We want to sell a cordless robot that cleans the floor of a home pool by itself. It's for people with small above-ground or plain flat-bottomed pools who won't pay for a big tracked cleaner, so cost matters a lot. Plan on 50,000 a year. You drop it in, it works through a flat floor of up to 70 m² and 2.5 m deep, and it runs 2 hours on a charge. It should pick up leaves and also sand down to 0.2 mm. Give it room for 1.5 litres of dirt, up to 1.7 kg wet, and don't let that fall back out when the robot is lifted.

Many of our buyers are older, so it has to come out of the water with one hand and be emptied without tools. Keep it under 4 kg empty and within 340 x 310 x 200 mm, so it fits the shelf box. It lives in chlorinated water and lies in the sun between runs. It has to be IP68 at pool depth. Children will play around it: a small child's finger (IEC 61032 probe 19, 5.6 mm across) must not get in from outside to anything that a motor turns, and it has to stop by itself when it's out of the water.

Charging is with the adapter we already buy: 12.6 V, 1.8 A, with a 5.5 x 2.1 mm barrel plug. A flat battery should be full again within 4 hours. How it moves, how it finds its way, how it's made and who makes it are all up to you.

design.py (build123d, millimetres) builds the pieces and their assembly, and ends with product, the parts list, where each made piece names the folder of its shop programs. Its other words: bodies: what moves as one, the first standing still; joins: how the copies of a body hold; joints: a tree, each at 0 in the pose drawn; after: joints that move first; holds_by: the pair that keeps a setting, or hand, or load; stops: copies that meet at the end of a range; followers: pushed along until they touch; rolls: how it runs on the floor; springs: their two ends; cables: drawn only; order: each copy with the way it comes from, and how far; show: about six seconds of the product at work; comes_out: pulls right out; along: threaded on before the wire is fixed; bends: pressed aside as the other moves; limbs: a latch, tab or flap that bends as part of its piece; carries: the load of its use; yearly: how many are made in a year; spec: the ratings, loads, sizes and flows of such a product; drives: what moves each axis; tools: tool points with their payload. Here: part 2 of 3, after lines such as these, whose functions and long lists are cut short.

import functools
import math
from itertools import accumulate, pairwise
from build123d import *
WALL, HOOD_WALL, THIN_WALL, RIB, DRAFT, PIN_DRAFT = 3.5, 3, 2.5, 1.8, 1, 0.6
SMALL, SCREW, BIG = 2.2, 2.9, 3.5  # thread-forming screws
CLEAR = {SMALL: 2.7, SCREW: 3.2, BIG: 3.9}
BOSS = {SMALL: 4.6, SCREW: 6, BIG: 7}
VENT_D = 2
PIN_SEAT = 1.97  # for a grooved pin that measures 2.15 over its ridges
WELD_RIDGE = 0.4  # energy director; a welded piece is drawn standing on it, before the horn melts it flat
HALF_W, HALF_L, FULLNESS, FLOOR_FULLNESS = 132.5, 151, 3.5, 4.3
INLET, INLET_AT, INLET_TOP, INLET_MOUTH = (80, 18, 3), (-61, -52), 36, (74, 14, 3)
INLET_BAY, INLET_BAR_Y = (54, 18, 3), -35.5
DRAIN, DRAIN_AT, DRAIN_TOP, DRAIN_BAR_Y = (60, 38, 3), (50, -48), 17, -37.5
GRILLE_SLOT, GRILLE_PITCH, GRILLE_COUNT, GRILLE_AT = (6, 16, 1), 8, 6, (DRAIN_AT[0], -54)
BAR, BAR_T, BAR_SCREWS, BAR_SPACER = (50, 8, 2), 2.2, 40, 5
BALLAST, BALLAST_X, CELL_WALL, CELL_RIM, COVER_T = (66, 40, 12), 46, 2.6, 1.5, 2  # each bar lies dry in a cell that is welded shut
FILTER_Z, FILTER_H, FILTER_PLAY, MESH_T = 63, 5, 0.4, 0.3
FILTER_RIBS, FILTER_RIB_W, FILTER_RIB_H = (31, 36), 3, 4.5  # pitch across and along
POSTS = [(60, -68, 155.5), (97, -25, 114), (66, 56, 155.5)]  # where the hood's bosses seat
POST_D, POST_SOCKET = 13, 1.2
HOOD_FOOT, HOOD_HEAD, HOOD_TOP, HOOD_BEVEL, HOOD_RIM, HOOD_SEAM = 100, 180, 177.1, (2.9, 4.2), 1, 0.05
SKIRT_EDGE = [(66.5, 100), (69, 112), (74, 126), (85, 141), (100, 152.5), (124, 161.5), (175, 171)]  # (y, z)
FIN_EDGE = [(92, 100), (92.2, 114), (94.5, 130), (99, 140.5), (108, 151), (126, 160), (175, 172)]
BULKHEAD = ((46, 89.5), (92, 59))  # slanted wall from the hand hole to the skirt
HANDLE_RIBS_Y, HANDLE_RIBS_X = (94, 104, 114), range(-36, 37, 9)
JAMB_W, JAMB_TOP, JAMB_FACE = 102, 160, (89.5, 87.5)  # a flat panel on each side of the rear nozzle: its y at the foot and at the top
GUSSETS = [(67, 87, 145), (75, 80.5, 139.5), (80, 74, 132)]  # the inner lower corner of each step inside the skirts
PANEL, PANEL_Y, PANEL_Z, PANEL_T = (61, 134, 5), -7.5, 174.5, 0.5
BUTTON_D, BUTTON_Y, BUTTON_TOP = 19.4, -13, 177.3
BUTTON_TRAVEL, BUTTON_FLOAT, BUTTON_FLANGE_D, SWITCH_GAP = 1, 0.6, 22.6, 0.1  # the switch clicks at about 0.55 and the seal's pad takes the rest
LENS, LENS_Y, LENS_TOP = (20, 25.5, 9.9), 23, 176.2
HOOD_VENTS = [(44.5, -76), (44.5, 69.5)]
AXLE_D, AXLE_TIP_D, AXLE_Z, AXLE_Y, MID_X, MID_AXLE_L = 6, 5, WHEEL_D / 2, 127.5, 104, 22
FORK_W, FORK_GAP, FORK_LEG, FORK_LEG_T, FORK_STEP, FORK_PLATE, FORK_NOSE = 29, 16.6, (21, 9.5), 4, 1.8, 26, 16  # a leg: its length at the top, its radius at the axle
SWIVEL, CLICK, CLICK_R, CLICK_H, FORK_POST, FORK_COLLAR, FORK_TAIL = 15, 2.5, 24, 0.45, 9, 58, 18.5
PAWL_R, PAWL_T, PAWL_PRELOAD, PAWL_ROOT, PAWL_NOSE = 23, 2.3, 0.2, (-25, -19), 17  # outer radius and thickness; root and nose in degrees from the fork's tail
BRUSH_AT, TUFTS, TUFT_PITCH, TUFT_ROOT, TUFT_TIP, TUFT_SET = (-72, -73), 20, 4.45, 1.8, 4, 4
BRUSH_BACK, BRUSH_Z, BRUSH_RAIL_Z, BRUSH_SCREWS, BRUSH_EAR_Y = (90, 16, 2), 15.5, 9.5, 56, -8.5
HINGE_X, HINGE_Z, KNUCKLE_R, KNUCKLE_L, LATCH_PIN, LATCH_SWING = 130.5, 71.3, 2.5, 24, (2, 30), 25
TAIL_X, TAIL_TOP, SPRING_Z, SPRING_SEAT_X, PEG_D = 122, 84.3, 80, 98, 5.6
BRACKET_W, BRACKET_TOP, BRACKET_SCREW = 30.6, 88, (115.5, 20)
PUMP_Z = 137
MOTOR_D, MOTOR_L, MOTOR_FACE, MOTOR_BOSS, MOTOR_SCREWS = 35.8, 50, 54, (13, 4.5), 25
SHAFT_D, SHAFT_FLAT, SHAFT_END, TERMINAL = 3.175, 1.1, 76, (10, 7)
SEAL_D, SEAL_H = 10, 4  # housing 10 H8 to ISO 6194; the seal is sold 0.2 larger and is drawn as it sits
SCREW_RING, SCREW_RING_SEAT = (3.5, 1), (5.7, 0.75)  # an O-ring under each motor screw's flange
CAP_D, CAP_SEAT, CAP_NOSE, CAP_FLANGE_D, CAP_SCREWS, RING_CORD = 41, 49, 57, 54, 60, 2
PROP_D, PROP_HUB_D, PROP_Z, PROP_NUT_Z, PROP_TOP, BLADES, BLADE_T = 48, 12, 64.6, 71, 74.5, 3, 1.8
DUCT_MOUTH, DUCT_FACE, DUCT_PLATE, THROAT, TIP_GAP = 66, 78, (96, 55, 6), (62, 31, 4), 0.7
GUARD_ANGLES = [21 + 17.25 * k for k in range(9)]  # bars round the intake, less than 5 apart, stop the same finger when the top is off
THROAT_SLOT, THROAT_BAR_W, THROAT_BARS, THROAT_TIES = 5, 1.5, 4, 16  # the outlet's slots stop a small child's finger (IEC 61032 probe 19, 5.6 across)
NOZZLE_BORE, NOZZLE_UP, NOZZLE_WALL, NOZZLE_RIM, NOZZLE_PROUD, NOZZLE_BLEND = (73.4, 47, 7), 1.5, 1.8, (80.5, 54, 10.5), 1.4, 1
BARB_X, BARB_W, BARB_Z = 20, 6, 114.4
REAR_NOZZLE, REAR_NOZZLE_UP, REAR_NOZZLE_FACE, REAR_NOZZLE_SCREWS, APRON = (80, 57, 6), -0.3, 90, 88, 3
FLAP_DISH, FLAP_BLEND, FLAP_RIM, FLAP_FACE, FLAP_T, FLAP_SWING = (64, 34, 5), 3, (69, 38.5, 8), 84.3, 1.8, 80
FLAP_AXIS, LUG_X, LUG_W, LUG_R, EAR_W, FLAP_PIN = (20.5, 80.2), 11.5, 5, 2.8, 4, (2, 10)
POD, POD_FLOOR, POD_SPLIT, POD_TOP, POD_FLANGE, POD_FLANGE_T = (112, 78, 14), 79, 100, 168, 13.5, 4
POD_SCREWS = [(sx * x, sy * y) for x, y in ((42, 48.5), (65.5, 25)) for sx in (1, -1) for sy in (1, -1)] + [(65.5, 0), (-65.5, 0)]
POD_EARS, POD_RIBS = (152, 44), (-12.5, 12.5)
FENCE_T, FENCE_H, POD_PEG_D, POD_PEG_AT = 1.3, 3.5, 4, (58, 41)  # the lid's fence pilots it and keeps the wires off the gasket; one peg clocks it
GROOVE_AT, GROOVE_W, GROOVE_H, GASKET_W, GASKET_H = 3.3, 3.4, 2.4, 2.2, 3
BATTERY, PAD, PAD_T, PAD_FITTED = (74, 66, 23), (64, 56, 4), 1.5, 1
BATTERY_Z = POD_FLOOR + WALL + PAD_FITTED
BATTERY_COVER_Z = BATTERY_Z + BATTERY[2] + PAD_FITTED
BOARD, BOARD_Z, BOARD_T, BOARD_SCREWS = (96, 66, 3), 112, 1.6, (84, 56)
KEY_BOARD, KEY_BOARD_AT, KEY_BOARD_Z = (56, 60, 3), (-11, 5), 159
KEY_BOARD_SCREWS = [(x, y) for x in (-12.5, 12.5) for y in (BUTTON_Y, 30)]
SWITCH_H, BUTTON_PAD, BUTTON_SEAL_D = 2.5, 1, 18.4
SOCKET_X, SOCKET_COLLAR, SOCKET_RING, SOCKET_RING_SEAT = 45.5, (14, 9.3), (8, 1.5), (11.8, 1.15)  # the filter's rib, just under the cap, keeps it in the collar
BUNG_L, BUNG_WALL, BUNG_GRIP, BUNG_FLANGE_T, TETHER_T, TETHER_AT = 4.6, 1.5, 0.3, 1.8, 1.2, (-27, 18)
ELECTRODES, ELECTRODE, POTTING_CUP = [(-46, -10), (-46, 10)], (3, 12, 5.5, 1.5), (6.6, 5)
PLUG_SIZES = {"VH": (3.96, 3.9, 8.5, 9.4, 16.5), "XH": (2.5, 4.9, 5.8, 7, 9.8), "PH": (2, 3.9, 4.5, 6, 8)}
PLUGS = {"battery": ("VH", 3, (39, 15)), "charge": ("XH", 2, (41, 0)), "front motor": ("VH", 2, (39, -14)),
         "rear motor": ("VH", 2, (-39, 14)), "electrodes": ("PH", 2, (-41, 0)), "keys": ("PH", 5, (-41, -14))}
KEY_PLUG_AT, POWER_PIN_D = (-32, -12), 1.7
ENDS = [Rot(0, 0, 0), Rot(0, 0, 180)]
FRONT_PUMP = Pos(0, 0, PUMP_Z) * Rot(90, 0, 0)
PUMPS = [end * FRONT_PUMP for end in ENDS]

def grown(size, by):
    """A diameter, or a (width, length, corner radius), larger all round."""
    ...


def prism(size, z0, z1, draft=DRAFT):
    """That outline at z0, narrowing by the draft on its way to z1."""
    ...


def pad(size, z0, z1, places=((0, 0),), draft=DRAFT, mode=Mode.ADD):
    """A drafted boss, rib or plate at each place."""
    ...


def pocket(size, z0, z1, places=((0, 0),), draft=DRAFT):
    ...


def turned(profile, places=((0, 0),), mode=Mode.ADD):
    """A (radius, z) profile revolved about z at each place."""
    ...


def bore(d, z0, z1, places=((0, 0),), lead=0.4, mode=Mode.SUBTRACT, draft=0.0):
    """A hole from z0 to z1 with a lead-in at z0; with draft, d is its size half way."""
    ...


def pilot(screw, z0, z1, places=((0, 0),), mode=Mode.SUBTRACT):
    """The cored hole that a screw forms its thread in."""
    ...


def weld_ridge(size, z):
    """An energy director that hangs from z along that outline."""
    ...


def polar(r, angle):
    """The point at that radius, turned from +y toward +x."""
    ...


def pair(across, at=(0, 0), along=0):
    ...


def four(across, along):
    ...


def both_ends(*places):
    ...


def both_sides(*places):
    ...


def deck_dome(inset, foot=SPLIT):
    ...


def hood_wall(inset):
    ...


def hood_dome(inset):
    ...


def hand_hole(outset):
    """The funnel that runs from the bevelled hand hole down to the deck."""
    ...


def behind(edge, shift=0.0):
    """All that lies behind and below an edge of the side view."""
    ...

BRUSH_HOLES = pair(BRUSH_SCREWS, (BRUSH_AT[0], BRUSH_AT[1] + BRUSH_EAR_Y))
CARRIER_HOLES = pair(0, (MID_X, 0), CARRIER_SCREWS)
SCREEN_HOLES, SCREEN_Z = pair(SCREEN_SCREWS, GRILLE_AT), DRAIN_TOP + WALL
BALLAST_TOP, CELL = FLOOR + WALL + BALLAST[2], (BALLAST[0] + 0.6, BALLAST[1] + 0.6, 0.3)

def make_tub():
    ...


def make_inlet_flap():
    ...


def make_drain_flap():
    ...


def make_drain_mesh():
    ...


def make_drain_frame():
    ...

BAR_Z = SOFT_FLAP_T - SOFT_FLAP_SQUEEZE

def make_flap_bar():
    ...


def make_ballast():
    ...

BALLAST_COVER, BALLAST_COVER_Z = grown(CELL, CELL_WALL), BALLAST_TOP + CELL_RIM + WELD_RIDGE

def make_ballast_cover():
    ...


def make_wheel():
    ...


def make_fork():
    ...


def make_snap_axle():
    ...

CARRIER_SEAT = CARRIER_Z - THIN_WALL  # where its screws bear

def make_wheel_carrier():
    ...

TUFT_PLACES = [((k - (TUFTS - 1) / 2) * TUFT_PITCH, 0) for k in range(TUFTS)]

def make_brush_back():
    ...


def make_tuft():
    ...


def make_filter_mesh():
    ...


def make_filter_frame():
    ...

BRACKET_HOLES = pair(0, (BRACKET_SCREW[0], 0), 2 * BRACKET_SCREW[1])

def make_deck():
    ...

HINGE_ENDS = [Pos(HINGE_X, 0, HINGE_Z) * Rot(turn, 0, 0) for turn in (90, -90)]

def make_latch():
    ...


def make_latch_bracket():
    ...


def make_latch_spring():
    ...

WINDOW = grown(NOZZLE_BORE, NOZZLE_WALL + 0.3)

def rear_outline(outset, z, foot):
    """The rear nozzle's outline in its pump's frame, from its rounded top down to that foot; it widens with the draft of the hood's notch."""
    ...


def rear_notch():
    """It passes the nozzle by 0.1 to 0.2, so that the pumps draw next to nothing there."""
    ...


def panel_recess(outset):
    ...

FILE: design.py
def make_hood():
    (x0, y0), (x1, y1) = BULKHEAD
    slanted = [Pos(s * (x0 + x1) / 2, (y0 + y1) / 2) * Rot(0, 0, s * math.degrees(math.atan2(y1 - y0, x1 - x0))) for s in (1, -1)]
    seats = [(s * x, y, z) for x, y, z in POSTS for s in (1, -1)]
    with BuildPart() as inner:  # ribs under the handle, the hand hole's collar, the bulkhead and the screw bosses
        pad((2 * HALF_W, RIB, 0), HOOD_HEAD, PUMP_Z, [(0, y) for y in HANDLE_RIBS_Y], 0.5)
        pad((RIB, 30, 0), HOOD_HEAD, PUMP_Z, [(x, HALF_L - 10) for x in HANDLE_RIBS_X], 0.5)
        add(behind(SKIRT_EDGE, 0.8), mode=Mode.SUBTRACT)
        for x, y, z in GUSSETS:
            pad((20, RIB - 0.4, 0), z, HOOD_HEAD, both_sides((x + 10, y)), -PIN_DRAFT)
        pad((math.dist(*BULKHEAD), HOOD_WALL, 0), HOOD_HEAD, HOOD_FOOT + 3, slanted, 0.5)
        pad(BOSS[BIG], 0, 24, seats, -DRAFT)
        add(hand_hole(HOOD_WALL) - behind(FIN_EDGE))
        add(hood_dome(HOOD_WALL / 2), mode=Mode.INTERSECT)
    with BuildPart() as jambs:
        with BuildSketch(Plane.YZ):
            Polygon((DUCT_FACE, HOOD_FOOT + 3), (JAMB_FACE[0], HOOD_FOOT + 3), (JAMB_FACE[1], JAMB_TOP), (DUCT_FACE, JAMB_TOP), align=None)
        extrude(amount=JAMB_W / 2, both=True)
        add(hand_hole(HOOD_WALL / 3), mode=Mode.INTERSECT)
    with BuildPart() as holes:
        pilot(BIG, 0, 12, seats, mode=Mode.ADD)
        pad(WINDOW, DUCT_FACE, HALF_L, [FRONT_PUMP * Pos(0, NOZZLE_UP)], -PIN_DRAFT)
        add(rear_notch())
        add(panel_recess(0))
        bore(BUTTON_D + 0.5, PANEL_Z - HOOD_WALL, PANEL_Z, [(0, BUTTON_Y)], 0.3, Mode.ADD)
        pad(grown(LENS, 0.7), PANEL_Z - HOOD_WALL, PANEL_Z, [(0, LENS_Y)], 0)
        pad(VENT_D, HOOD_HEAD, POD_TOP, both_sides(*HOOD_VENTS), PIN_DRAFT)
    with BuildPart() as hood:
        add(hood_dome(0))
        add(hood_dome(HOOD_WALL) - panel_recess(HOOD_WALL), mode=Mode.SUBTRACT)
        add(behind(SKIRT_EDGE), mode=Mode.SUBTRACT)
        add(inner.part)
        add(hand_hole(0), mode=Mode.SUBTRACT)
        add(jambs.part)
        add(deck_dome(-HOOD_SEAM), mode=Mode.SUBTRACT)  # its screws draw its foot down on the deck all round
        add(holes.part, mode=Mode.SUBTRACT)
    return hood.part


def make_panel():
    with BuildPart() as panel:
        with BuildSketch():
            RectangleRounded(*PANEL)
            with Locations((0, BUTTON_Y - PANEL_Y)):
                Circle(BUTTON_D / 2 + 0.3, mode=Mode.SUBTRACT)
            with Locations((0, LENS_Y - PANEL_Y)):
                RectangleRounded(*grown(LENS, 0.3), mode=Mode.SUBTRACT)
        extrude(amount=PANEL_T)
    return panel.part


BUTTON_FLANGE = (POD_TOP + BUTTON_TRAVEL, PANEL_Z - HOOD_WALL - BUTTON_FLOAT)
LENS_SEAT, LENS_FLANGE = POD_TOP - 0.6, 2
KEY_BOARD_TOP = KEY_BOARD_Z + BOARD_T
MEMBRANE_Z = KEY_BOARD_TOP + SWITCH_H + SWITCH_GAP
PLUNGER_TOP = MEMBRANE_Z + BUTTON_PAD


def make_button():
    r, (under, over) = BUTTON_D / 2, BUTTON_FLANGE
    with BuildPart() as button:
        turned([(0, PLUNGER_TOP), (1.6, PLUNGER_TOP), (1.8, BUTTON_TOP - 1.8), (r - 1.7, BUTTON_TOP - 1.8), (r - 1.5, under), (BUTTON_FLANGE_D / 2, under),
                (BUTTON_FLANGE_D / 2, over), (r, over), (r - 0.1, BUTTON_TOP), (0, BUTTON_TOP)])
        fillet(button.edges().group_by(Axis.Z)[-1], 0.8)
    return button.part


def make_lens():
    with BuildPart() as lens:
        pad(grown(LENS, LENS_FLANGE), LENS_SEAT, LENS_SEAT + RIB)
        pad(grown(LENS, 0.1), LENS_SEAT + RIB, LENS_TOP)
        fillet(lens.edges().group_by(Axis.Z)[-1], 0.6)
        pocket(grown(LENS, -1.6), LENS_SEAT, LENS_TOP - RIB)
        add(weld_ridge(grown(LENS, 0.3), LENS_SEAT))
    return lens.part


# Pumps and outlets

SEAL_Z = MOTOR_FACE + MOTOR_BOSS[1] + 0.2
CAP_FACE = CAP_SEAT + THIN_WALL
DUCT_BACK = DUCT_FACE - THIN_WALL
NOZZLE_BACK = DUCT_FACE + 0.1
DUCT_BORE = PROP_D + 2 * TIP_GAP
FLAP_ENDS = [Pos(0, *FLAP_AXIS) * Rot(0, turn, 0) for turn in (90, -90)]
EAR_X = LUG_X + LUG_W / 2 + 0.3


def make_motor():
    back = MOTOR_FACE - MOTOR_L
    with BuildPart() as motor:
        r, (boss, high) = MOTOR_D / 2, MOTOR_BOSS
        turned([(0, back - 3), (4.5, back - 3), (5, back), (r - 0.5, back), (r - 0.5, back + 7), (r, back + 7), (r, MOTOR_FACE - 0.8), (r - 0.8, MOTOR_FACE),
                (boss / 2, MOTOR_FACE), (boss / 2, MOTOR_FACE + high), (0, MOTOR_FACE + high)])
        pad((3.6, 0.5, 0), back, back - 5, pair(0, (TERMINAL[0], 0), 2 * TERMINAL[1]), 0)
        pocket(SHAFT_D + 0.04, back, SEAL_Z, draft=0)
        pocket(3, MOTOR_FACE, MOTOR_FACE - 5, pair(MOTOR_SCREWS), 0)
    return motor.part


def make_motor_shaft():
    with BuildPart() as shaft:
        r, start = SHAFT_D / 2, MOTOR_FACE - MOTOR_L + 0.2
        turned([(0, start), (r, start), (r, PROP_NUT_Z - 0.3), (1.5, PROP_NUT_Z - 0.3), (1.5, SHAFT_END - 0.3), (1.2, SHAFT_END), (0, SHAFT_END)])
        pocket((2, 4, 0), PROP_Z, SHAFT_END, [(SHAFT_FLAT + 1, 0)], 0)
    return shaft.part


def make_shaft_seal():
    with BuildPart() as seal:  # two lips with grease between them
        r = SHAFT_D / 2
        turned([(r, 0), (SEAL_D / 2, 0), (SEAL_D / 2, SEAL_H - 0.4), (SEAL_D / 2 - 0.4, SEAL_H), (r, SEAL_H), (r, SEAL_H - 0.8), (r + 1, SEAL_H / 2), (r, 0.8)])
    return seal.part


def make_motor_cap():
    r, start, nose = CAP_D / 2, POD[1] / 2, CAP_NOSE
    inner, boss = MOTOR_D / 2 + 0.3, MOTOR_BOSS[0] / 2 + 0.05
    with BuildPart() as cap:
        turned([(inner + 0.6, start), (r - 0.7, start), (r - 0.12, start + 1), (r, CAP_SEAT), (r, CAP_FACE), (r - 0.1, nose - 1.5), (r - 1.6, nose), (8.6, nose),
                (8.5, SEAL_Z + 0.8), (7.2, SEAL_Z + SEAL_H + 1.2), (2.1, SEAL_Z + SEAL_H + 1.2), (2.1, SEAL_Z + SEAL_H), (SEAL_D / 2, SEAL_Z + SEAL_H),
                (SEAL_D / 2, SEAL_Z + 0.8), (SEAL_D / 2 + 0.3, SEAL_Z), (boss, SEAL_Z), (boss + 0.05, MOTOR_FACE + 0.4), (boss + 0.45, MOTOR_FACE),
                (inner, MOTOR_FACE), (inner + 0.2, start + 0.4)])
        with BuildSketch(Plane.XY.offset(CAP_SEAT)):
            Circle(CAP_FLANGE_D / 2)
            SlotCenterToCenter(CAP_SCREWS, 10)
            Circle(r - 1, mode=Mode.SUBTRACT)
            with Locations(*pair(CAP_SCREWS)):
                Circle(CLEAR[SCREW] / 2, mode=Mode.SUBTRACT)
        extrude(amount=THIN_WALL)
        pocket(3.2, MOTOR_FACE, nose, pair(MOTOR_SCREWS), 0)
        pocket(SCREW_RING_SEAT[0], nose, nose - SCREW_RING_SEAT[1], pair(MOTOR_SCREWS), 0)
    return cap.part


def blade(depth=BLADE_T, sunk=0.0):
    """A twisted blade along x, steep at the hub and flat at the tip."""
    low, high = PROP_Z + BLADE_T + 0.2 - sunk, PROP_TOP - 0.2 - sunk
    sections = [Wire.make_polygon([(x, -chord, low), (x, chord, high), (x, chord, high - depth), (x, -chord, low - depth)])
                for x, chord in ((3, 3.6), (PROP_D / 2 + 1, 16))]
    return Solid.make_loft(sections, ruled=True)


def make_propeller():
    with BuildPart() as propeller:
        with PolarLocations(0, BLADES):
            add(blade())
        pad(PROP_D, PROP_Z, PROP_TOP, draft=0, mode=Mode.INTERSECT)
        pad(PROP_HUB_D, PROP_Z, PROP_TOP, draft=0.6)
        pocket(9, PROP_TOP, PROP_NUT_Z)  # the nut lies in the hub
        with BuildSketch(Plane.XY.offset(PROP_Z)):
            Circle(SHAFT_D / 2 + 0.05)
            with Locations((SHAFT_FLAT + 1.05, 0)):
                Rectangle(2, 4, mode=Mode.SUBTRACT)
        extrude(amount=PROP_NUT_Z - PROP_Z, mode=Mode.SUBTRACT)
    return propeller.part


def make_duct():
    r = DUCT_BORE / 2
    with BuildPart() as duct:
        pad(DUCT_PLATE, DUCT_BACK, DUCT_FACE, [(0, NOZZLE_UP / 2)])
        with BuildSketch(Plane.XY.offset(DUCT_BACK)):
            RectangleRounded(*THROAT)
            Circle(r - 0.2, mode=Mode.INTERSECT)
            with GridLocations(0, THROAT_SLOT + THROAT_BAR_W, 1, THROAT_BARS):
                Rectangle(DUCT_BORE, THROAT_BAR_W, mode=Mode.SUBTRACT)
            with Locations(*pair(THROAT_TIES)):  # they keep the bars from spreading
                Rectangle(THROAT_BAR_W, DUCT_BORE, mode=Mode.SUBTRACT)
        extrude(amount=THIN_WALL, mode=Mode.SUBTRACT)
        turned([(r, DUCT_BACK), (r + 0.1, DUCT_MOUTH + 1.2), (r + 1, DUCT_MOUTH), (r + 1.9, DUCT_MOUTH), (r + 2, DUCT_BACK)])  # ring round the propeller
        pad(9.8, DUCT_BACK, CAP_FACE, pair(CAP_SCREWS), 0.6)  # legs
        pocket(6.6, DUCT_FACE, CAP_FACE + THIN_WALL, pair(CAP_SCREWS), 0.6)
        pocket(CLEAR[SCREW], CAP_FACE, DUCT_MOUTH, pair(CAP_SCREWS), 0)
        pad((1.7, 3.2, 0.5), DUCT_MOUTH + 1.2, CAP_FACE, [Rot(0, 0, s * a) * Pos(r + 1, 0) for a in GUARD_ANGLES for s in (1, -1)], 0.6)  # guard bars
        pad(BOSS[SCREW], DUCT_BACK, DUCT_BACK - 6.5, pair(REAR_NOZZLE_SCREWS))
        pilot(SCREW, DUCT_FACE, DUCT_BACK - 6.5, pair(REAR_NOZZLE_SCREWS))
        with BuildSketch(Plane.XY.offset(DUCT_FACE)):  # spigot for the nozzle, open along the hinge
            with Locations((0, NOZZLE_UP)):
                RectangleRounded(*grown(NOZZLE_BORE, -0.2))
                RectangleRounded(*grown(NOZZLE_BORE, -1.7), mode=Mode.SUBTRACT)
            with Locations(*pair(2 * 30, (0, FLAP_AXIS[0] + 5))):
                Rectangle(48, 22, mode=Mode.SUBTRACT)
        extrude(amount=THIN_WALL)
        pocket((EAR_W + 0.8, 2 * LUG_R, 0.5), DUCT_FACE, DUCT_FACE - 0.9, pair(2 * EAR_X + EAR_W + 0.2, (0, FLAP_AXIS[0])))  # room for the flap's ears
        with BuildPart(mode=Mode.PRIVATE) as lugs:
            with BuildSketch(Plane.YZ):
                with Locations(FLAP_AXIS):
                    Circle(LUG_R)
                    Rectangle(2 * LUG_R, FLAP_AXIS[1] - DUCT_FACE + 1, align=(Align.CENTER, Align.MAX))
            extrude(amount=2 * LUG_X, both=True)
            pad((LUG_W, 4 * LUG_R, 0), DUCT_FACE - 1, FLAP_FACE, pair(2 * LUG_X, (0, FLAP_AXIS[0])), PIN_DRAFT, Mode.INTERSECT)
        add(lugs.part)
        bore(FLAP_PIN[0] + 0.3, LUG_X + LUG_W / 2, LUG_X - LUG_W / 2, FLAP_ENDS, 0.3, draft=PIN_DRAFT)
    return duct.part


def make_outlet_flap():
    flare, top = -8, FLAP_DISH[1] / 2 + 0.9
    with BuildPart() as flap:
        pad(FLAP_DISH, DUCT_FACE, FLAP_FACE, draft=flare)
        pad(FLAP_RIM, FLAP_FACE - 2.2, FLAP_FACE, [(0, top + 0.1 - FLAP_RIM[1] / 2)], 0)
        with BuildPart(mode=Mode.PRIVATE) as ears:
            with BuildSketch(Plane.YZ):
                with Locations(FLAP_AXIS):
                    Circle(LUG_R)
                Polygon(FLAP_AXIS, (FLAP_AXIS[0], FLAP_AXIS[1] + LUG_R), (top - 1, FLAP_FACE - 0.5), (top - 1.5, DUCT_FACE + 0.3), (FLAP_AXIS[0], DUCT_FACE + 0.3), align=None)
            extrude(amount=EAR_X + EAR_W, both=True)
            pad((EAR_W, 8 * LUG_R, 0), FLAP_FACE, DUCT_FACE - 1, pair(2 * EAR_X + EAR_W, (0, FLAP_AXIS[0])), PIN_DRAFT, Mode.INTERSECT)
        add(ears.part)
        dish = prism(grown(FLAP_DISH, -1.5), DUCT_FACE + FLAP_T, FLAP_FACE + 1, flare)
        add(dish.fillet(FLAP_BLEND, dish.edges().group_by(Axis.Z)[0]), mode=Mode.SUBTRACT)
        bore(PIN_SEAT, EAR_X + EAR_W, EAR_X, FLAP_ENDS, 0.3)
    return flap.part


def nose(outset):
    """The hood's leaning wall, in the front pump's frame."""
    return hood_wall(-outset).moved(FRONT_PUMP.inverse())


def make_front_nozzle():
    tube, up, back = grown(NOZZLE_BORE, NOZZLE_WALL), [(0, NOZZLE_UP)], NOZZLE_BACK
    with BuildPart() as nozzle:
        pad(NOZZLE_RIM, back, HALF_L, up, 0)
        add(nose(0.1), mode=Mode.SUBTRACT)
        pad(tube, back, HALF_L, up, -0.5)
        add(nose(NOZZLE_PROUD), mode=Mode.INTERSECT)
        with BuildSketch(Plane.YZ.offset(BARB_X), Plane.YZ.offset(-BARB_X)):  # two barbs catch behind the hood's wall
            root, tip = NOZZLE_UP - tube[1] / 2, NOZZLE_UP - WINDOW[1] / 2 - 1.2
            Polygon((root + 0.5, BARB_Z - 6), (root, BARB_Z - 6), (tip, BARB_Z - 0.6), (tip, BARB_Z), (root + 0.5, BARB_Z), align=None)
        extrude(amount=BARB_W / 2, both=True)
        pocket(NOZZLE_BORE, DUCT_FACE, HALF_L, up, -0.5)
        fillet([edge for edge in nozzle.edges(Select.NEW) if edge.center().Z > back + 1 and edge.geom_type != GeomType.LINE], NOZZLE_BLEND)
    return nozzle.part


SILL_FOOT = REAR_NOZZLE_UP - REAR_NOZZLE[1] / 2


def sill_hollow():
    """The rear nozzle's sill is cored out from behind, and drains downward; only its face goes on down to the deck."""
    with BuildPart() as hollow:
        pad((REAR_NOZZLE[0] - 2 * THIN_WALL, 10, 1), DUCT_FACE, REAR_NOZZLE_FACE - THIN_WALL, [(0, NOZZLE_UP - NOZZLE_BORE[1] / 2 - THIN_WALL - 5)])
        pad((REAR_NOZZLE[0] + 10, 10, 0), DUCT_FACE, REAR_NOZZLE_FACE - THIN_WALL, [(0, SILL_FOOT - 4.8)])
    return hollow.part


def make_rear_nozzle():
    face, bevel = REAR_NOZZLE_FACE, 0.5
    taper = (face - DUCT_FACE) * math.tan(math.radians(PIN_DRAFT))
    with BuildPart() as nozzle:
        add(Solid.make_loft([rear_outline(-inset, z, SILL_FOOT - APRON) for inset, z in ((0, DUCT_FACE), (taper, face - bevel), (taper + bevel, face))], ruled=True))
        pad((REAR_NOZZLE_SCREWS + 8, 12, 4), DUCT_FACE, DUCT_FACE + THIN_WALL)
        pocket(NOZZLE_BORE, DUCT_FACE, face, [(0, NOZZLE_UP)], -PIN_DRAFT)
        pocket(grown(NOZZLE_BORE, taper + bevel), face, face - 2 * bevel, [(0, NOZZLE_UP)], 45)
        pocket(CLEAR[SCREW], DUCT_FACE, DUCT_FACE + THIN_WALL, pair(REAR_NOZZLE_SCREWS), 0)
        add(sill_hollow(), mode=Mode.SUBTRACT)
        add(deck_dome(-HOOD_SEAM).moved(PUMPS[1].inverse()), mode=Mode.SUBTRACT)
    return nozzle.part


# Sealed pod

BOARD_TOP = BOARD_Z + BOARD_T
CHARGE_CAP_Z, TETHER_HOLE = POD_FLOOR - SOCKET_COLLAR[1], (SOCKET_X + TETHER_AT[0], TETHER_AT[1])


def pod_cup(inset, end):
    """One half of the pod, from the split to its end at that height."""
    tip = end + math.copysign(inset, POD_SPLIT - end)
    cup = prism(grown(POD, WALL - inset), POD_SPLIT, tip)
    return cup.fillet(WALL + 1.5 - inset, [edge for edge in cup.edges() if abs(edge.center().Z - tip) < 0.01])


def make_pod_body():
    flange, ring_seat = grown(POD, POD_FLANGE), CAP_D + 1.6 * RING_CORD
    with BuildPart() as body:
        add(pod_cup(0, POD_TOP))
        pad(flange, POD_SPLIT, POD_SPLIT + POD_FLANGE_T)
        pad((POD[0] + 2 * WALL + 8, RIB + 0.8, 0), POD_SPLIT + 1, POD_TOP - 8, [(0, y) for y in POD_RIBS], 0.5)
        pad(BOSS[SCREW] + 0.4, POD_SPLIT + 1, POD_SPLIT + 12, POD_SCREWS)
        pad(ring_seat + 4.6, CAP_SEAT, POD[1] / 2, PUMPS, -DRAFT)  # collars for the motor caps
        cap_screws = [pump * Pos(x, y) for pump in PUMPS for x, y in pair(CAP_SCREWS)]
        pad(BOSS[SCREW] + 0.4, CAP_SEAT, POD[1] / 2, cap_screws, -DRAFT)
        add(pod_cup(WALL, POD_TOP), mode=Mode.SUBTRACT)
        pocket(grown(POD, FENCE_T + 0.2), POD_SPLIT, POD_SPLIT + FENCE_H + 0.3)
        pocket(grown(POD, FENCE_T + 0.7), POD_SPLIT, POD_SPLIT + 0.8, draft=45)
        pocket(POD_PEG_D + 0.3, POD_SPLIT, POD_SPLIT + POD_FLANGE_T, [POD_PEG_AT], -PIN_DRAFT)
        pocket(CAP_D + 0.5, CAP_SEAT, POD[1] / 2 - 3, PUMPS, 0.6)
        bore(ring_seat, CAP_SEAT, CAP_SEAT - 1.35 * RING_CORD, PUMPS)
        pilot(SCREW, CAP_SEAT, CAP_SEAT - 8.8, cap_screws)
        pilot(SCREW, POD_SPLIT, POD_SPLIT + 10, POD_SCREWS)
        pad(BOSS[SMALL], KEY_BOARD_TOP, POD_TOP - 1, KEY_BOARD_SCREWS, -DRAFT)
        pilot(SMALL, KEY_BOARD_TOP, KEY_BOARD_TOP + 5.6, KEY_BOARD_SCREWS)
        pad(BUTTON_FLANGE_D + 4.4, POD_TOP, BUTTON_FLANGE[1], [(0, BUTTON_Y)])  # it holds the button until the hood is on
        bore(BUTTON_FLANGE_D + 1, BUTTON_FLANGE[1], POD_TOP, [(0, BUTTON_Y)], 0.3)
        pad(BUTTON_SEAL_D + 3.4, POD_TOP - 1, POD_TOP - WALL - 1.6, [(0, BUTTON_Y)])  # seat for the button's seal
        bore(BUTTON_SEAL_D + 0.1, POD_TOP - WALL - 1.6, POD_TOP - WALL, [(0, BUTTON_Y)], 0.3)
        pocket(12, POD_TOP, POD_TOP - WALL, [(0, BUTTON_Y)])
        pocket(grown(LENS, LENS_FLANGE + 0.15), POD_TOP, LENS_SEAT - WELD_RIDGE, [(0, LENS_Y)])
        pocket(grown(LENS, -3), POD_TOP, POD_TOP - WALL, [(0, LENS_Y)])
    return body.part


def make_pod_lid():
    floor, under, collar = POD_FLOOR + WALL, POD_SPLIT - POD_FLANGE_T, [(SOCKET_X, 0)]
    with BuildPart() as lid:
        add(pod_cup(0, POD_FLOOR))
        pad(grown(POD, POD_FLANGE), POD_SPLIT, under)
        pad((POD_EARS[0] + 11, 12, 5), POD_SPLIT, under, pair(0, along=POD_EARS[1]))
        pad(grown(POD, FENCE_T), POD_SPLIT, POD_SPLIT + FENCE_H, draft=3)
        pad(POD_PEG_D, POD_SPLIT, POD_SPLIT + FENCE_H, [POD_PEG_AT], 6)
        add(pod_cup(WALL, POD_FLOOR), mode=Mode.SUBTRACT)
        pocket(POD, POD_SPLIT, POD_SPLIT + FENCE_H, draft=-DRAFT)
        with BuildSketch(Plane.XY.offset(POD_SPLIT)):
            RectangleRounded(*grown(POD, GROOVE_AT + GROOVE_W / 2))
            RectangleRounded(*grown(POD, GROOVE_AT - GROOVE_W / 2), mode=Mode.SUBTRACT)
        extrude(amount=-GROOVE_H, mode=Mode.SUBTRACT)
        pocket(CLEAR[SCREW] + 0.1, under, POD_SPLIT, POD_SCREWS, PIN_DRAFT)
        pocket(CLEAR[BIG] + 0.1, under, POD_SPLIT, four(*POD_EARS), PIN_DRAFT)
        pad((12, 2.4, 0), POD_FLOOR + 1, FILTER_Z + FILTER_RIB_H, four(*(2 * v for v in FILTER_RIBS)))  # they hold the filter down against the suction
        # posts for the board, cored from outside, and ribs round the battery
        pad(BOSS[SCREW] + 0.4, BATTERY_COVER_Z, floor - 1, four(*BOARD_SCREWS), -DRAFT)
        pilot(SCREW, BATTERY_COVER_Z, BATTERY_COVER_Z - 8, four(*BOARD_SCREWS))
        pocket(3.6, POD_FLOOR, BATTERY_COVER_Z - 10.5, four(*BOARD_SCREWS))
        pad((RIB, 6.6, 0), floor - 1, floor + 12, four(BATTERY[0] / 2, BATTERY[1] + 7), 0.6)
        pad((RIB, 8, 0), floor - 1, floor + 12, four(BATTERY[0] + RIB + 0.4, 34), 0.6)
        pad(POTTING_CUP[0] + 2 * RIB, floor - 1, floor + POTTING_CUP[1], ELECTRODES)
        pocket(POTTING_CUP[0], floor, floor + POTTING_CUP[1], ELECTRODES, -DRAFT)
        bore(ELECTRODE[0] + 0.15, POD_FLOOR, floor, ELECTRODES, 0.3, draft=PIN_DRAFT)
        pad(SOCKET_COLLAR[0] + 4.4, POD_FLOOR, POD_FLOOR - SOCKET_COLLAR[1], collar)
        bore(SOCKET_COLLAR[0], POD_FLOOR - SOCKET_COLLAR[1], POD_FLOOR, collar, 0.6, draft=PIN_DRAFT)
        pocket(SOCKET_RING_SEAT[0], POD_FLOOR, POD_FLOOR + SOCKET_RING_SEAT[1], collar, 0)
        pocket(8.3, POD_FLOOR, floor, collar, PIN_DRAFT)
        pad(BOSS[SMALL], CHARGE_CAP_Z, POD_FLOOR, [TETHER_HOLE], -DRAFT)
        pilot(SMALL, CHARGE_CAP_Z, POD_FLOOR - 1, [TETHER_HOLE])
    return lid.part


def make_pod_gasket():
    with BuildPart() as gasket:
        with BuildSketch():
            RectangleRounded(*grown(POD, GROOVE_AT + GASKET_W / 2))
            RectangleRounded(*grown(POD, GROOVE_AT - GASKET_W / 2), mode=Mode.SUBTRACT)
        extrude(amount=GASKET_H)
        fillet(gasket.edges().group_by(Axis.Z)[0] + gasket.edges().group_by(Axis.Z)[-1], 0.7)
    return gasket.part


def make_button_seal():
    roof, membrane = POD_TOP - WALL, MEMBRANE_Z
    with BuildPart() as seal:  # 60 Shore A; its ring is squeezed between board and pod, and the membrane lifts the button
        turned([(0, membrane), (7, membrane), (7.1, KEY_BOARD_TOP),
                (BUTTON_SEAL_D / 2, KEY_BOARD_TOP), (BUTTON_SEAL_D / 2 - 0.05, roof), (8.6, roof + 0.7), (7.5, roof + 0.7), (6.8, membrane + 0.9), (2.8, membrane + 0.9),
                (2.2, PLUNGER_TOP), (0, PLUNGER_TOP)])
    return seal.part


def make_charge_cap():
    r = SOCKET_COLLAR[0] / 2
    shank = r - 0.2
    ribs = [point for z in (2.5, 1.3) for point in ((shank, z + 0.5), (r + BUNG_GRIP, z + 0.15), (r + BUNG_GRIP, z - 0.15), (shank, z - 0.5))]
    with BuildPart() as cap:  # a cup that opens outward, so that the water presses its two ribs on the collar
        turned([(0, BUNG_L), (shank - 0.6, BUNG_L), (shank, BUNG_L - 0.8), *ribs, (shank, 0), (r + 2.5, 0), (r + 2.5, -BUNG_FLANGE_T), (0, -BUNG_FLANGE_T)])
        pad((8, 14, 3), 0, -BUNG_FLANGE_T, [(0, -r - 5)], 0)  # pull tab
        with BuildSketch():  # tether
            SlotCenterPoint([v / 2 for v in TETHER_AT], TETHER_AT, 4)
            with Locations(TETHER_AT):
                Circle(3.5)
                Circle(SMALL / 2 + 0.1, mode=Mode.SUBTRACT)
        extrude(amount=-TETHER_T)
        pocket(2 * (shank - BUNG_WALL), -BUNG_FLANGE_T, BUNG_L - BUNG_WALL)
    return cap.part


ELECTRODE_PROFILE = [(0, -ELECTRODE[3]), (ELECTRODE[2] / 2 - 0.4, -ELECTRODE[3]), (ELECTRODE[2] / 2, 0.4 - ELECTRODE[3]), (ELECTRODE[2] / 2, 0),
                     (ELECTRODE[0] / 2 + 0.2, 0), (ELECTRODE[0] / 2, 0.2), (ELECTRODE[0] / 2, ELECTRODE[1] - 0.3), (ELECTRODE[0] / 2 - 0.3, ELECTRODE[1]), (0, ELECTRODE[1])]


def make_electrode():
    with BuildPart() as electrode:
        turned(ELECTRODE_PROFILE)
    return electrode.part


def make_potting():
    with BuildPart() as resin:
        pad(POTTING_CUP[0], 0, POTTING_CUP[1] - 0.5, draft=-DRAFT)
        pocket(ELECTRODE[0], 0, POTTING_CUP[1], draft=0)
    return resin.part

def make_battery():
    with BuildPart() as battery:
        with BuildSketch(Plane.YZ):
            RectangleRounded(BATTERY[1], BATTERY[2], 8, align=(Align.CENTER, Align.MIN))
        extrude(amount=BATTERY[0] / 2, both=True)
    return battery.part


def make_battery_pad():
    with BuildPart() as foam:
        with BuildSketch():
            RectangleRounded(*PAD)
        extrude(amount=PAD_T)
    return foam.part


BATTERY_COVER = (BOARD_SCREWS[0] + 9, BOARD_SCREWS[1] + 9, 4)


def make_battery_cover():
    high = BOARD_Z - BATTERY_COVER_Z
    with BuildPart() as cover:
        pad(BATTERY_COVER, 0, COVER_T)
        pad(BOSS[SCREW] + 0.6, COVER_T, high, four(*BOARD_SCREWS))  # they carry the main board
        pad((BOARD_SCREWS[0] - 5, RIB, 0), COVER_T, high - 1.5, pair(0, along=BOARD_SCREWS[1]))
        pocket(CLEAR[SCREW] + 0.1, high, 0, four(*BOARD_SCREWS), PIN_DRAFT)
    return cover.part


def bare_board(size, at, holes, screw, pins=()):
    with BuildPart() as board:
        with BuildSketch():
            with Locations(at):
                RectangleRounded(*size)
            with Locations(*holes):
                Circle(CLEAR[screw] / 2, mode=Mode.SUBTRACT)
            for pin in pins:
                with Locations(pin):
                    Circle(POWER_PIN_D / 2, mode=Mode.SUBTRACT)
        extrude(amount=BOARD_T)
    return board.part


def pin_places(name):
    family, ways, (x, y) = PLUGS[name]
    return [(x, y + (k - (ways - 1) / 2) * PLUG_SIZES[family][0]) for k in range(ways)]


def make_main_board():
    return bare_board(BOARD, (0, 0), four(*BOARD_SCREWS), SCREW, [pin for name in ("battery", "front motor", "rear motor") for pin in pin_places(name)])


def make_button_board():
    return bare_board(KEY_BOARD, KEY_BOARD_AT, KEY_BOARD_SCREWS, SMALL)


# Standard parts

def plug_parts(family, ways):
    """A keyed board socket and its plug, with the pins along y."""
    pitch, extra, width, high, mated = PLUG_SIZES[family]
    length = (ways - 1) * pitch + extra
    with BuildPart() as plug:
        pad((width - 1.6, length - 1.4, 0), 1.5, mated, draft=0)
        pad((0.8, 1.2, 0), 1.5, mated, [(width / 2 - 0.8, 0)], 0)
    with BuildPart() as socket:
        pad((width, length, 0), 0, high, draft=0)
        add(plug.part, mode=Mode.SUBTRACT)
    return socket.part, plug.part


def make_tact_switch():
    with BuildPart() as switch:
        pad((5.2, 5.2, 0), 0, SWITCH_H - 1, draft=0)
        pad(2.5, SWITCH_H - 1, SWITCH_H, draft=0)
    return switch.part


def make_charge_socket():
    with BuildPart() as socket:
        turned([(0, -13), (3.25, -13), (3.25, -8), (4, -8), (4, 0), (6.5, 0), (6.5, 2), (2.9, 2), (2.9, -7), (1, -7), (1, 0), (0, 0)])
    return socket.part


def pan_screw(d, length, head, high, point):
    with BuildPart() as screw:
        turned([(0, -length), (d / 2 - point / 2, -length), (d / 2, point - length), (d / 2, 0), (head / 2, 0), (head / 2, 0.55 * high), (0.33 * head, high), (0, high)])
        pocket((0.55 * head, 0.13 * head, 0), high, 0.4 * high, [Rot(0, 0, 0), Rot(0, 0, 90)], 0)
    return screw.part


def make_motor_screw():
    with BuildPart() as screw:
        turned([(0, -6), (1.15, -6), (1.5, -5.65), (1.5, 0), (3.45, 0), (3.45, 0.7), (2.6, 0.7), (1.3, 1.65), (0, 1.65)])
        with BuildSketch(Plane.XY.offset(1.65)):
            RegularPolygon(1, 6, major_radius=False)
        extrude(amount=-1.1, mode=Mode.SUBTRACT)
    return screw.part


def tapping_screw(d, length):
    return pan_screw(d, length, 1.9 * d, 0.83 * d, 0.8 * d)


def washer(hole, d, t):
    with BuildPart() as ring:
        turned([(hole / 2, 0), (d / 2, 0), (d / 2, t), (hole / 2, t)])
    return ring.part


def nut(d, flats, high):
    with BuildPart() as hexagon:
        with BuildSketch():
            RegularPolygon(flats / 2, 6, major_radius=False)
            Circle(d / 2, mode=Mode.SUBTRACT)
        extrude(amount=high)
    return hexagon.part


def dowel(d, length):
    with BuildPart() as pin:
        pad(d, 0, length, draft=0)
        chamfer(pin.edges().filter_by(GeomType.CIRCLE), d / 10)
    return pin.part


def o_ring(inside, cord):
    with BuildPart() as ring:
        Torus((inside + cord) / 2, cord / 2)
    return ring.part


def at(places, z, down=False):
    """Places at height z; down turns a screw's head to the floor."""
    return [Pos(x, y, z) * Rot(180 * down, 0, 0) for x, y in places]


def on_pumps(places, z):
    return [pump * place for pump in PUMPS for place in at(places, z)]


ACROSS = Rot(0, 90, 0)
WHEEL_CENTRES = {"front": (0, -AXLE_Y, AXLE_Z), "rear": (0, AXLE_Y, AXLE_Z), "right": (MID_X, 0, AXLE_Z), "left": (-MID_X, 0, AXLE_Z)}
INLET_PLACES = [end * Pos(INLET_AT[0], INLET_BAR_Y, INLET_TOP) for end in ENDS]
DRAIN_PLACES = [end * Pos(DRAIN_AT[0], DRAIN_BAR_Y, DRAIN_TOP) * Rot(0, 180, 0) for end in ENDS]
SCREEN_PLACES = [end * Pos(*GRILLE_AT, SCREEN_Z) for end in ENDS]
FORK_PLACES = [end * Pos(0, -AXLE_Y) for end in ENDS]
KEY_PLUG_PLACE = Pos(*KEY_PLUG_AT, KEY_BOARD_Z) * Rot(0, 180, 0)
PLUG_PLACES = {name: Pos(*place, BOARD_TOP) for name, (family, ways, place) in PLUGS.items()}
POST_FLOOR = 1.25 * WALL - POST_SOCKET

if __name__ == "__main__":
    wheel, fork, snap_axle, carrier, brush_back, tuft = make_wheel(), make_fork(), make_snap_axle(), make_wheel_carrier(), make_brush_back(), make_tuft()
    inlet_flap, drain_flap, flap_bar, ballast, ballast_cover = make_inlet_flap(), make_drain_flap(), make_flap_bar(), make_ballast(), make_ballast_cover()
    drain_mesh, drain_frame, potting = make_drain_mesh(), make_drain_frame(), make_potting()
    latch, bracket, spring, electrode, battery_pad = make_latch(), make_latch_bracket(), make_latch_spring(), make_electrode(), make_battery_pad()
    motor, shaft, seal, cap, cap_ring = make_motor(), make_motor_shaft(), make_shaft_seal(), make_motor_cap(), o_ring(CAP_D, RING_CORD)
    propeller, duct, outlet_flap = make_propeller(), make_duct(), make_outlet_flap()
    short_screw, long_screw, hood_screw = tapping_screw(SCREW, 9.5), tapping_screw(SCREW, 13), tapping_screw(BIG, 13)
    fork_screw, small_screw, motor_screw = tapping_screw(BIG, 9.5), tapping_screw(SMALL, 6.5), make_motor_screw()
    fork_washer, screw_ring, propeller_nut = washer(4.3, 12, 1), o_ring(*SCREW_RING), nut(3, 5.5, 4)
    mid_axle, latch_pin, flap_pin = dowel(AXLE_D, MID_AXLE_L), dowel(*LATCH_PIN), dowel(*FLAP_PIN)
    sockets, plugs = ({name: plug_parts(family, ways)[k] for name, (family, ways, place) in PLUGS.items()} for k in (0, 1))
    assembly = Compound(children=[
        Location() * make_tub(),  # Tub-1
        *[end * Pos(BALLAST_X, 0, BALLAST_TOP - BALLAST[2] / 2) * ballast for end in ENDS],  # Ballast
        *[end * Pos(BALLAST_X, 0, BALLAST_COVER_Z) * ballast_cover for end in ENDS],  # Ballast cover
        *[place * inlet_flap for place in INLET_PLACES],  # Inlet flap
        *[place * drain_flap for place in DRAIN_PLACES],  # Drain flap
        *[place * drain_mesh for place in SCREEN_PLACES],  # Drain mesh
        *[place * Pos(0, 0, MESH_T) * drain_frame for place in SCREEN_PLACES],  # Drain frame
        *[place * flap_bar for place in INLET_PLACES + DRAIN_PLACES],  # Flap bar
        *[end * Pos(*BRUSH_AT) * brush_back for end in ENDS],  # Brush back
        *[end * Pos(*BRUSH_AT) * Pos(*place) * tuft for end in ENDS for place in TUFT_PLACES],  # Tuft
        *[place * fork for place in FORK_PLACES],  # Fork
        *[place * Pos(-FORK_W / 2 - 0.15, 0, AXLE_Z) * ACROSS * snap_axle for place in FORK_PLACES],  # Snap axle
        *[place * Pos(0, 0, FORK_COLLAR + 0.2) * fork_washer for place in FORK_PLACES],  # Fork washer
        *[place * Pos(0, 0, FORK_COLLAR + 1.2) * fork_screw for place in FORK_PLACES],  # Fork screw
        *[end * Pos(MID_X, 0) * carrier for end in ENDS],  # Wheel carrier
        *[end * Pos(MID_X - MID_AXLE_L / 2, 0, AXLE_Z) * ACROSS * mid_axle for end in ENDS],  # Mid axle
        *[Pos(*centre) * Rot(0, 0, 180 * (centre[1] < 0)) * ACROSS * wheel for centre in WHEEL_CENTRES.values()],  # Wheel
        Pos(0, 0, FILTER_Z) * make_filter_frame(),  # Filter frame-1
        Pos(0, 0, FILTER_Z) * make_filter_mesh(),  # Filter mesh-1
        Location() * make_deck(),  # Deck-1
        *[end * latch for end in ENDS],  # Latch
        *[end * bracket for end in ENDS],  # Latch bracket
        *[end * HINGE_ENDS[0] * Pos(0, 0, -LATCH_PIN[1] / 2) * latch_pin for end in ENDS],  # Latch pin
        *[end * Pos(SPRING_SEAT_X, 0, SPRING_Z) * ACROSS * spring for end in ENDS],  # Latch spring
        Location() * make_hood(),  # Hood-1
        Pos(0, PANEL_Y, PANEL_Z) * make_panel(),  # Panel-1
        Pos(0, BUTTON_Y) * make_button(),  # Button-1
        Pos(0, LENS_Y) * make_lens(),  # Lens-1
        PUMPS[0] * make_front_nozzle(),  # Front nozzle-1
        PUMPS[1] * make_rear_nozzle(),  # Rear nozzle-1
        *[pump * duct for pump in PUMPS],  # Duct
        *[pump * outlet_flap for pump in PUMPS],  # Outlet flap
        *[pump * side * Pos(0, 0, EAR_X + EAR_W - FLAP_PIN[1]) * flap_pin for pump in PUMPS for side in FLAP_ENDS],  # Flap pin
        *[pump * motor for pump in PUMPS],  # Motor
        *[pump * shaft for pump in PUMPS],  # Motor shaft
        *[pump * cap for pump in PUMPS],  # Motor cap
        *[pump * Pos(0, 0, SEAL_Z) * seal for pump in PUMPS],  # Shaft seal
        *[pump * Pos(0, 0, CAP_SEAT - 0.7 * RING_CORD) * cap_ring for pump in PUMPS],  # O-ring
        *[place * screw_ring for place in on_pumps(pair(MOTOR_SCREWS), CAP_NOSE - SCREW_RING_SEAT[1] / 2)],  # Screw ring
        *[place * motor_screw for place in on_pumps(pair(MOTOR_SCREWS), CAP_NOSE)],  # Motor screw
        *[pump * propeller for pump in PUMPS],  # Propeller
        *[pump * Pos(0, 0, PROP_NUT_Z) * propeller_nut for pump in PUMPS],  # Propeller nut
        Location() * make_pod_body(),  # Pod body-1
        Location() * make_pod_lid(),  # Pod lid-1
        Pos(0, 0, POD_SPLIT - GROOVE_H) * make_pod_gasket(),  # Pod gasket-1
        Pos(0, BUTTON_Y) * make_button_seal(),  # Button seal-1
        Pos(0, 0, KEY_BOARD_Z) * make_button_board(),  # Button board-1
        Pos(0, BUTTON_Y, KEY_BOARD_TOP) * make_tact_switch(),  # Tact switch-1
        *[Pos(x, y, POD_FLOOR) * electrode for x, y in ELECTRODES],  # Electrode
        *[Pos(x, y, POD_FLOOR + WALL) * potting for x, y in ELECTRODES],  # Potting
        Pos(SOCKET_X, 0, POD_FLOOR + SOCKET_RING_SEAT[1] / 2) * o_ring(*SOCKET_RING),  # Socket ring-1
        Pos(SOCKET_X, 0, POD_FLOOR) * Rot(180, 0, 0) * make_charge_socket(),  # Charge socket-1
        Pos(SOCKET_X, 0, POD_FLOOR + WALL) * Rot(0, 0, 90) * nut(8, 13, 4),  # Socket nut-1
        Pos(SOCKET_X, 0, CHARGE_CAP_Z) * make_charge_cap(),  # Charge cap-1
        *[Pos(0, 0, z) * battery_pad for z in (POD_FLOOR + WALL, BATTERY_COVER_Z - PAD_T)],  # Battery pad
        Pos(0, 0, BATTERY_Z) * make_battery(),  # Battery-1
        Pos(0, 0, BATTERY_COVER_Z) * make_battery_cover(),  # Battery cover-1
        Pos(0, 0, BOARD_Z) * make_main_board(),  # Main board-1
        PLUG_PLACES["battery"] * sockets["battery"],  # Battery socket-1
        PLUG_PLACES["battery"] * plugs["battery"],  # Battery plug-1
        PLUG_PLACES["charge"] * sockets["charge"],  # Charge lead socket-1
        PLUG_PLACES["charge"] * plugs["charge"],  # Charge lead plug-1
        PLUG_PLACES["electrodes"] * sockets["electrodes"],  # Sensor socket-1
        PLUG_PLACES["electrodes"] * plugs["electrodes"],  # Sensor plug-1
        *[PLUG_PLACES[name] * sockets["front motor"] for name in ("front motor", "rear motor")],  # Motor socket
        *[PLUG_PLACES[name] * plugs["front motor"] for name in ("front motor", "rear motor")],  # Motor plug
        *[place * sockets["keys"] for place in (PLUG_PLACES["keys"], KEY_PLUG_PLACE)],  # Key socket
        *[place * plugs["keys"] for place in (PLUG_PLACES["keys"], KEY_PLUG_PLACE)],  # Key plug
        *[place * short_screw for place in at(both_ends(*SCREEN_HOLES), SCREEN_Z + MESH_T + THIN_WALL)],  # Short screw
        *[place * Pos(x, y, BAR_Z + BAR_T) * short_screw for place in INLET_PLACES + DRAIN_PLACES for x, y in pair(BAR_SCREWS)],  # Short screw
        *[place * short_screw for place in at(both_ends(*BRUSH_HOLES), BRUSH_Z - 2, True)],  # Short screw
        *[place * short_screw for place in at(both_ends(*CARRIER_HOLES), CARRIER_SEAT, True)],  # Short screw
        *[place * short_screw for place in at(both_ends(*BRACKET_HOLES), BRACKET_TOP - THIN_WALL, True)],  # Short screw
        *[PUMPS[1] * place * short_screw for place in at(pair(REAR_NOZZLE_SCREWS), DUCT_FACE + THIN_WALL)],  # Short screw
        *[place * long_screw for place in on_pumps(pair(CAP_SCREWS), CAP_FACE + THIN_WALL)],  # Long screw
        *[place * long_screw for place in at(four(*BOARD_SCREWS), BOARD_TOP)],  # Long screw
        *[place * long_screw for place in at(POD_SCREWS, POD_SPLIT - POD_FLANGE_T, True)],  # Long screw
        *[place * hood_screw for place in at(four(*POD_EARS), POD_SPLIT - POD_FLANGE_T, True)],  # Shell screw
        *[place * hood_screw for x, y, z in POSTS for place in at(both_sides((x, y)), z - POST_FLOOR, True)],  # Shell screw
        *[place * small_screw for place in at(KEY_BOARD_SCREWS, KEY_BOARD_Z, True) + at([TETHER_HOLE], CHARGE_CAP_Z - TETHER_T, True)],  # Small screw
    ])

GREY, BLACK, BLUE = "#55565a plastic", "#232325 plastic", "#1747b5 plastic"
UP, DOWN = [0, 0, 1], [0, 0, -1]


def copies(piece, first, last=None):
    return [f"{piece}-{k}" for k in range(first, (last or first) + 1)]


def made(name, material, finish, **more):
    return {name: {"folder": name.lower().replace(" ", "_"), "material": material, "finish": finish, **more}}


def put(names, way=None, travel=30, **more):
    return {"put": [names] if isinstance(names, str) else names, **({"from": way, "travel": travel} if way else {}), **more}


def plug_pieces(name, family, ways):
    part = {"bought": f"JST {family} {ways}-way connector, {dict(VH=10, XH=3, PH=2)[family]} A", "material": "PA6", "finish": "white plastic", "grams": 0.3 * ways}
    return {f"{name} socket": {**part, "bought": part["bought"] + ", board header"}, f"{name} plug": {**part, "bought": part["bought"] + ", crimp housing"}}


def pump_steps(k, out):
    """Builds pump k aside, pushes it into the pod and closes it with its duct and flap."""
    inward = [-v for v in out]
    return [{"group": f"pump {k}", "steps": [
                put(f"Motor cap-{k}"), put(f"Shaft seal-{k}", inward), put([f"Motor-{k}", f"Motor shaft-{k}"], inward, 45),
                put(copies("Screw ring", 2 * k - 1, 2 * k), out), put(copies("Motor screw", 2 * k - 1, 2 * k), out),
                put(f"Propeller-{k}", out), put(f"Propeller nut-{k}", out)]},
            put(f"O-ring-{k}", out), put(f"@pump {k}", out, 60), put(f"Duct-{k}", out), put(copies("Long screw", 2 * k - 1, 2 * k), out, 45),
            put(f"Outlet flap-{k}", out), put(f"Flap pin-{2 * k - 1}", [-out[1], 0, 0], 45), put(f"Flap pin-{2 * k}", [out[1], 0, 0], 45)]


def end_steps(k, s):
    """The running gear of one half of the tub; s is 1 at the front and -1 at the rear."""
    return [{"group": f"brush {k}", "steps": [put(f"Brush back-{k}"), put(copies("Tuft", TUFTS * (k - 1) + 1, TUFTS * k), DOWN, 10)]},
            put(f"@brush {k}", DOWN),
            {"group": f"castor {k}", "steps": [put(f"Fork-{k}"), put(f"Wheel-{k}", DOWN, 40), put(f"Snap axle-{k}", [-s, 0, 0], 35)]},
            put(f"@castor {k}", DOWN, 55), put(f"Fork washer-{k}", UP), put(f"Fork screw-{k}", UP),
            {"group": f"mid wheel {k}", "steps": [put(f"Wheel carrier-{k}"), put(f"Wheel-{k + 2}", UP, 40), put(f"Mid axle-{k}", [s, 0, 0])]},
            put(f"@mid wheel {k}", DOWN, 45)]


def latch_steps(k, s):
    return [{"group": f"latch {k}", "steps": [put(f"Latch bracket-{k}"), put(f"Latch spring-{k}", [s, 0, 0], 40),
                                              put(f"Latch-{k}", [s, 0, 0]), put(f"Latch pin-{k}", [0, 1, 0], 35)]},
            put(f"@latch {k}", DOWN)]


def plug_pin(name, k):
    """Where wire k enters a plug on the main board."""
    return [*pin_places(name)[k], BOARD_TOP + PLUG_SIZES[PLUGS[name][0]][4]]


WIRE_LOOP_Z = 150


def wire(d, colour, *points):
    return {"d": d, "finish": f"{colour} plastic", "through": [["top", place, way] for place, way in points]}


def riser(d, colour, start, way, name, k):
    """A wire from the pod's lid, up between the board's edge and the wall, and over into its plug."""
    x, y, z = plug_pin(name, k)
    gap = math.copysign((BOARD[0] + POD[0]) / 4, x)
    return wire(d, colour, (start, way), ([gap, y, BOARD_Z - 2], UP), ([gap, y, z], UP), ([(gap + x) / 2, y, z + abs(gap - x) / 2], [-math.copysign(1, x), 0, 0]), ([x, y, z], DOWN))


def motor_wire(colour, name, s, k):
    """From a terminal, once round the room beside the motors, and down into its plug."""
    z, loop, end = PUMP_Z + TERMINAL[1] * (1 - 2 * k), WIRE_LOOP_Z - 3 * k, plug_pin(name, k if s > 0 else 1 - k)
    # The rear plug lies under the loop, so its leads run past it and curl back.
    last = ([44, end[1] + 8, loop - 2], [-0.5, -1, -0.4]) if s > 0 else ([-43, 0, loop - 1], [1, 0, -0.3])
    return wire(1.6, colour, ([s * (TERMINAL[0] + 1.8), 0, z], [s, 0, 0]), ([s * 17, 0, z], [s, 0, 0]), ([s * 26, 12, (z + loop) / 2], [0, 1, (loop - z) / 20]),
                ([s * 27, 22, loop], [0, 1, 0]), ([s * 38, 33, loop], [s, 0, 0]), ([s * 49, 22, loop], [0, -1, 0]), last, (end, DOWN))


def key_wire(colour, k):
    """From the plug under the button board, in an S, to the main board."""
    (x, y), end = KEY_PLUG_AT, plug_pin("keys", k)
    y += end[1] - PLUGS["keys"][2][1]
    return wire(1, colour, ([x, y, KEY_BOARD_Z - PLUG_SIZES["PH"][4]], DOWN), ([-24, y, 132], DOWN), ([-29, y, 127], [-1, 0, 0]), ([-34, y, 132], UP),
                ([-42, y, 150], UP), ([-47, y, 155], [-1, 0, 0]), ([-52, y, 150], DOWN), (end, DOWN))


MOTOR = {"bought": "brushed DC pump motor 545, 12 V 24 W, 3600 rpm at 2 A, stall 7 A, suppressed, ball bearing, long stainless D shaft with M3 end", "material": "steel"}
STAINLESS = {"material": "stainless steel 316", "finish": "stainless steel"}
BOARD_SOCKETS = ["Battery socket-1", "Charge lead socket-1", "Sensor socket-1", "Motor socket-1", "Motor socket-2", "Key socket-1"]
BOARD_PLUGS = [name.replace("socket", "plug") for name in BOARD_SOCKETS]
FLAP_HINGES = [list((pump * Pos(0, *FLAP_AXIS)).position) for pump in PUMPS]
SOFT_HINGE = -BAR[1] / 2 - 1.5
PAWL_HINGE = polar(PAWL_R - PAWL_T / 2, PAWL_ROOT[1] + 2)

product = {
    "name": "Cordless pool floor cleaner",
    "yearly": 50000,
    "pieces": {
        **made("Hood", "ASA", GREY), **made("Deck", "ASA", GREY), **made("Tub", "ASA", BLACK), **made("Panel", "PC", "#303134 plastic"),
        **made("Latch", "PC-ABS", GREY), **made("Latch bracket", "PP-GF30", BLACK), **made("Latch spring", "stainless steel 304", "stainless steel"),
        **made("Button", "PC", "#1f62e0 plastic"), **made("Lens", "PC", "#d8d8dc plastic"), **made("Button seal", "silicone", "white plastic"),
        **made("Front nozzle", "ASA", BLUE), **made("Rear nozzle", "ASA", BLUE), **made("Duct", "ASA", BLUE), **made("Outlet flap", "ASA", BLUE),
        **made("Propeller", "PP-GF30", BLACK), **made("Motor cap", "PC-ABS", BLACK),
        **made("Pod body", "PC-ABS", "#3a3b3e plastic"), **made("Pod lid", "PC-ABS", "#3a3b3e plastic"), **made("Pod gasket", "silicone", "#c8502a rubber"),
        **made("Charge cap", "silicone", "black rubber"), **made("Electrode", "stainless steel 316", "stainless steel"),
        **made("Battery pad", "foam", "black rubber"), **made("Battery cover", "PC-ABS V0", BLACK),
        **made("Main board", "FR4", "green plastic"), **made("Button board", "FR4", "green plastic"),
        **made("Filter frame", "PP", "#8b8e93 plastic"), **made("Drain frame", "ASA", BLACK),
        **made("Filter mesh", "fabric", "white plastic"), **made("Drain mesh", "fabric", "white plastic"),  # polyester, 180 micron
        **made("Inlet flap", "silicone", "#b9bcc0 rubber"), **made("Drain flap", "silicone", "#b9bcc0 rubber"), **made("Flap bar", "ASA", BLACK),
        **made("Ballast", "mild steel S235", "black paint"), **made("Ballast cover", "ASA", BLACK),
        **made("Wheel", "acetal (POM)", "#2c2c2e plastic"), **made("Fork", "acetal (POM)", "#2c2c2e plastic"), **made("Snap axle", "PA6", "#2c2c2e plastic"),
        **made("Wheel carrier", "ASA", BLACK), **made("Brush back", "PP", BLACK),
        "Tuft": {"bought": "tuft of nylon bristles 0.12, staple-set", "material": "PA6", "finish": BLACK, "grams": 0.04},
        "Motor": {**MOTOR, "finish": "zinc steel", "grams": 160,
                  "threads": [{"male": False, "d": 3, "pitch": 0.5, "from": [x, y, MOTOR_FACE], "to": [x, y, MOTOR_FACE - 3]} for x, y in pair(MOTOR_SCREWS)]},
        "Motor shaft": {**MOTOR, "finish": "stainless steel", "grams": 5,
                        "threads": [{"male": True, "d": 3, "pitch": 0.5, "from": [0, 0, PROP_NUT_Z - 0.3], "to": [0, 0, SHAFT_END]}]},
        "Shaft seal": {"bought": "rotary shaft seal 3.175 x 10 x 4, double lip, FKM, stainless spring", "material": "rubber FKM", "finish": "black rubber", "grams": 0.6},
        "O-ring": {"bought": f"ORING {CAP_D}x{RING_CORD}", "material": "rubber EPDM"},
        "Battery": {"bought": "lithium-ion battery pack 3S 21700, 11.1 V 5000 mAh, with protection board and thermistor", "material": "PVC", "finish": "#2b74c9 plastic", "grams": 230},
        "Charge socket": {"bought": "sealed DC panel socket 5.5 x 2.1, M8 x 1, IP68 unplugged, 24 V 5 A", "material": "brass C360", "finish": "nickel", "grams": 4,
                          "threads": [{"male": True, "d": 8, "pitch": 1, "from": [0, 0, -1.5], "to": [0, 0, -8]}]},
        "Socket ring": {"bought": "ORING {}x{}".format(*SOCKET_RING), "material": "rubber EPDM"},
        "Potting": {"bought": "two-part epoxy potting resin", "material": "epoxy", "finish": "black plastic", "grams": 0.2},
        "Socket nut": {"bought": "ISO4035 M8x1"},
        "Tact switch": {"bought": "tact switch 5.2 x 5.2 x 2.5, 6.3 N, travel 0.25, 12 V 50 mA", "material": "PA6", "finish": "black plastic", "grams": 0.1},
        **plug_pieces("Battery", *PLUGS["battery"][:2]), **plug_pieces("Charge lead", *PLUGS["charge"][:2]), **plug_pieces("Motor", *PLUGS["front motor"][:2]),
        **plug_pieces("Sensor", *PLUGS["electrodes"][:2]), **plug_pieces("Key", *PLUGS["keys"][:2]),
        "Short screw": {"bought": "TAPPING 2.9x9.5", **STAINLESS}, "Long screw": {"bought": "TAPPING 2.9x13", **STAINLESS},
        "Shell screw": {"bought": "TAPPING 3.5x13", **STAINLESS}, "Fork screw": {"bought": "TAPPING 3.5x9.5", **STAINLESS},
        "Small screw": {"bought": "TAPPING 2.2x6.5", **STAINLESS},
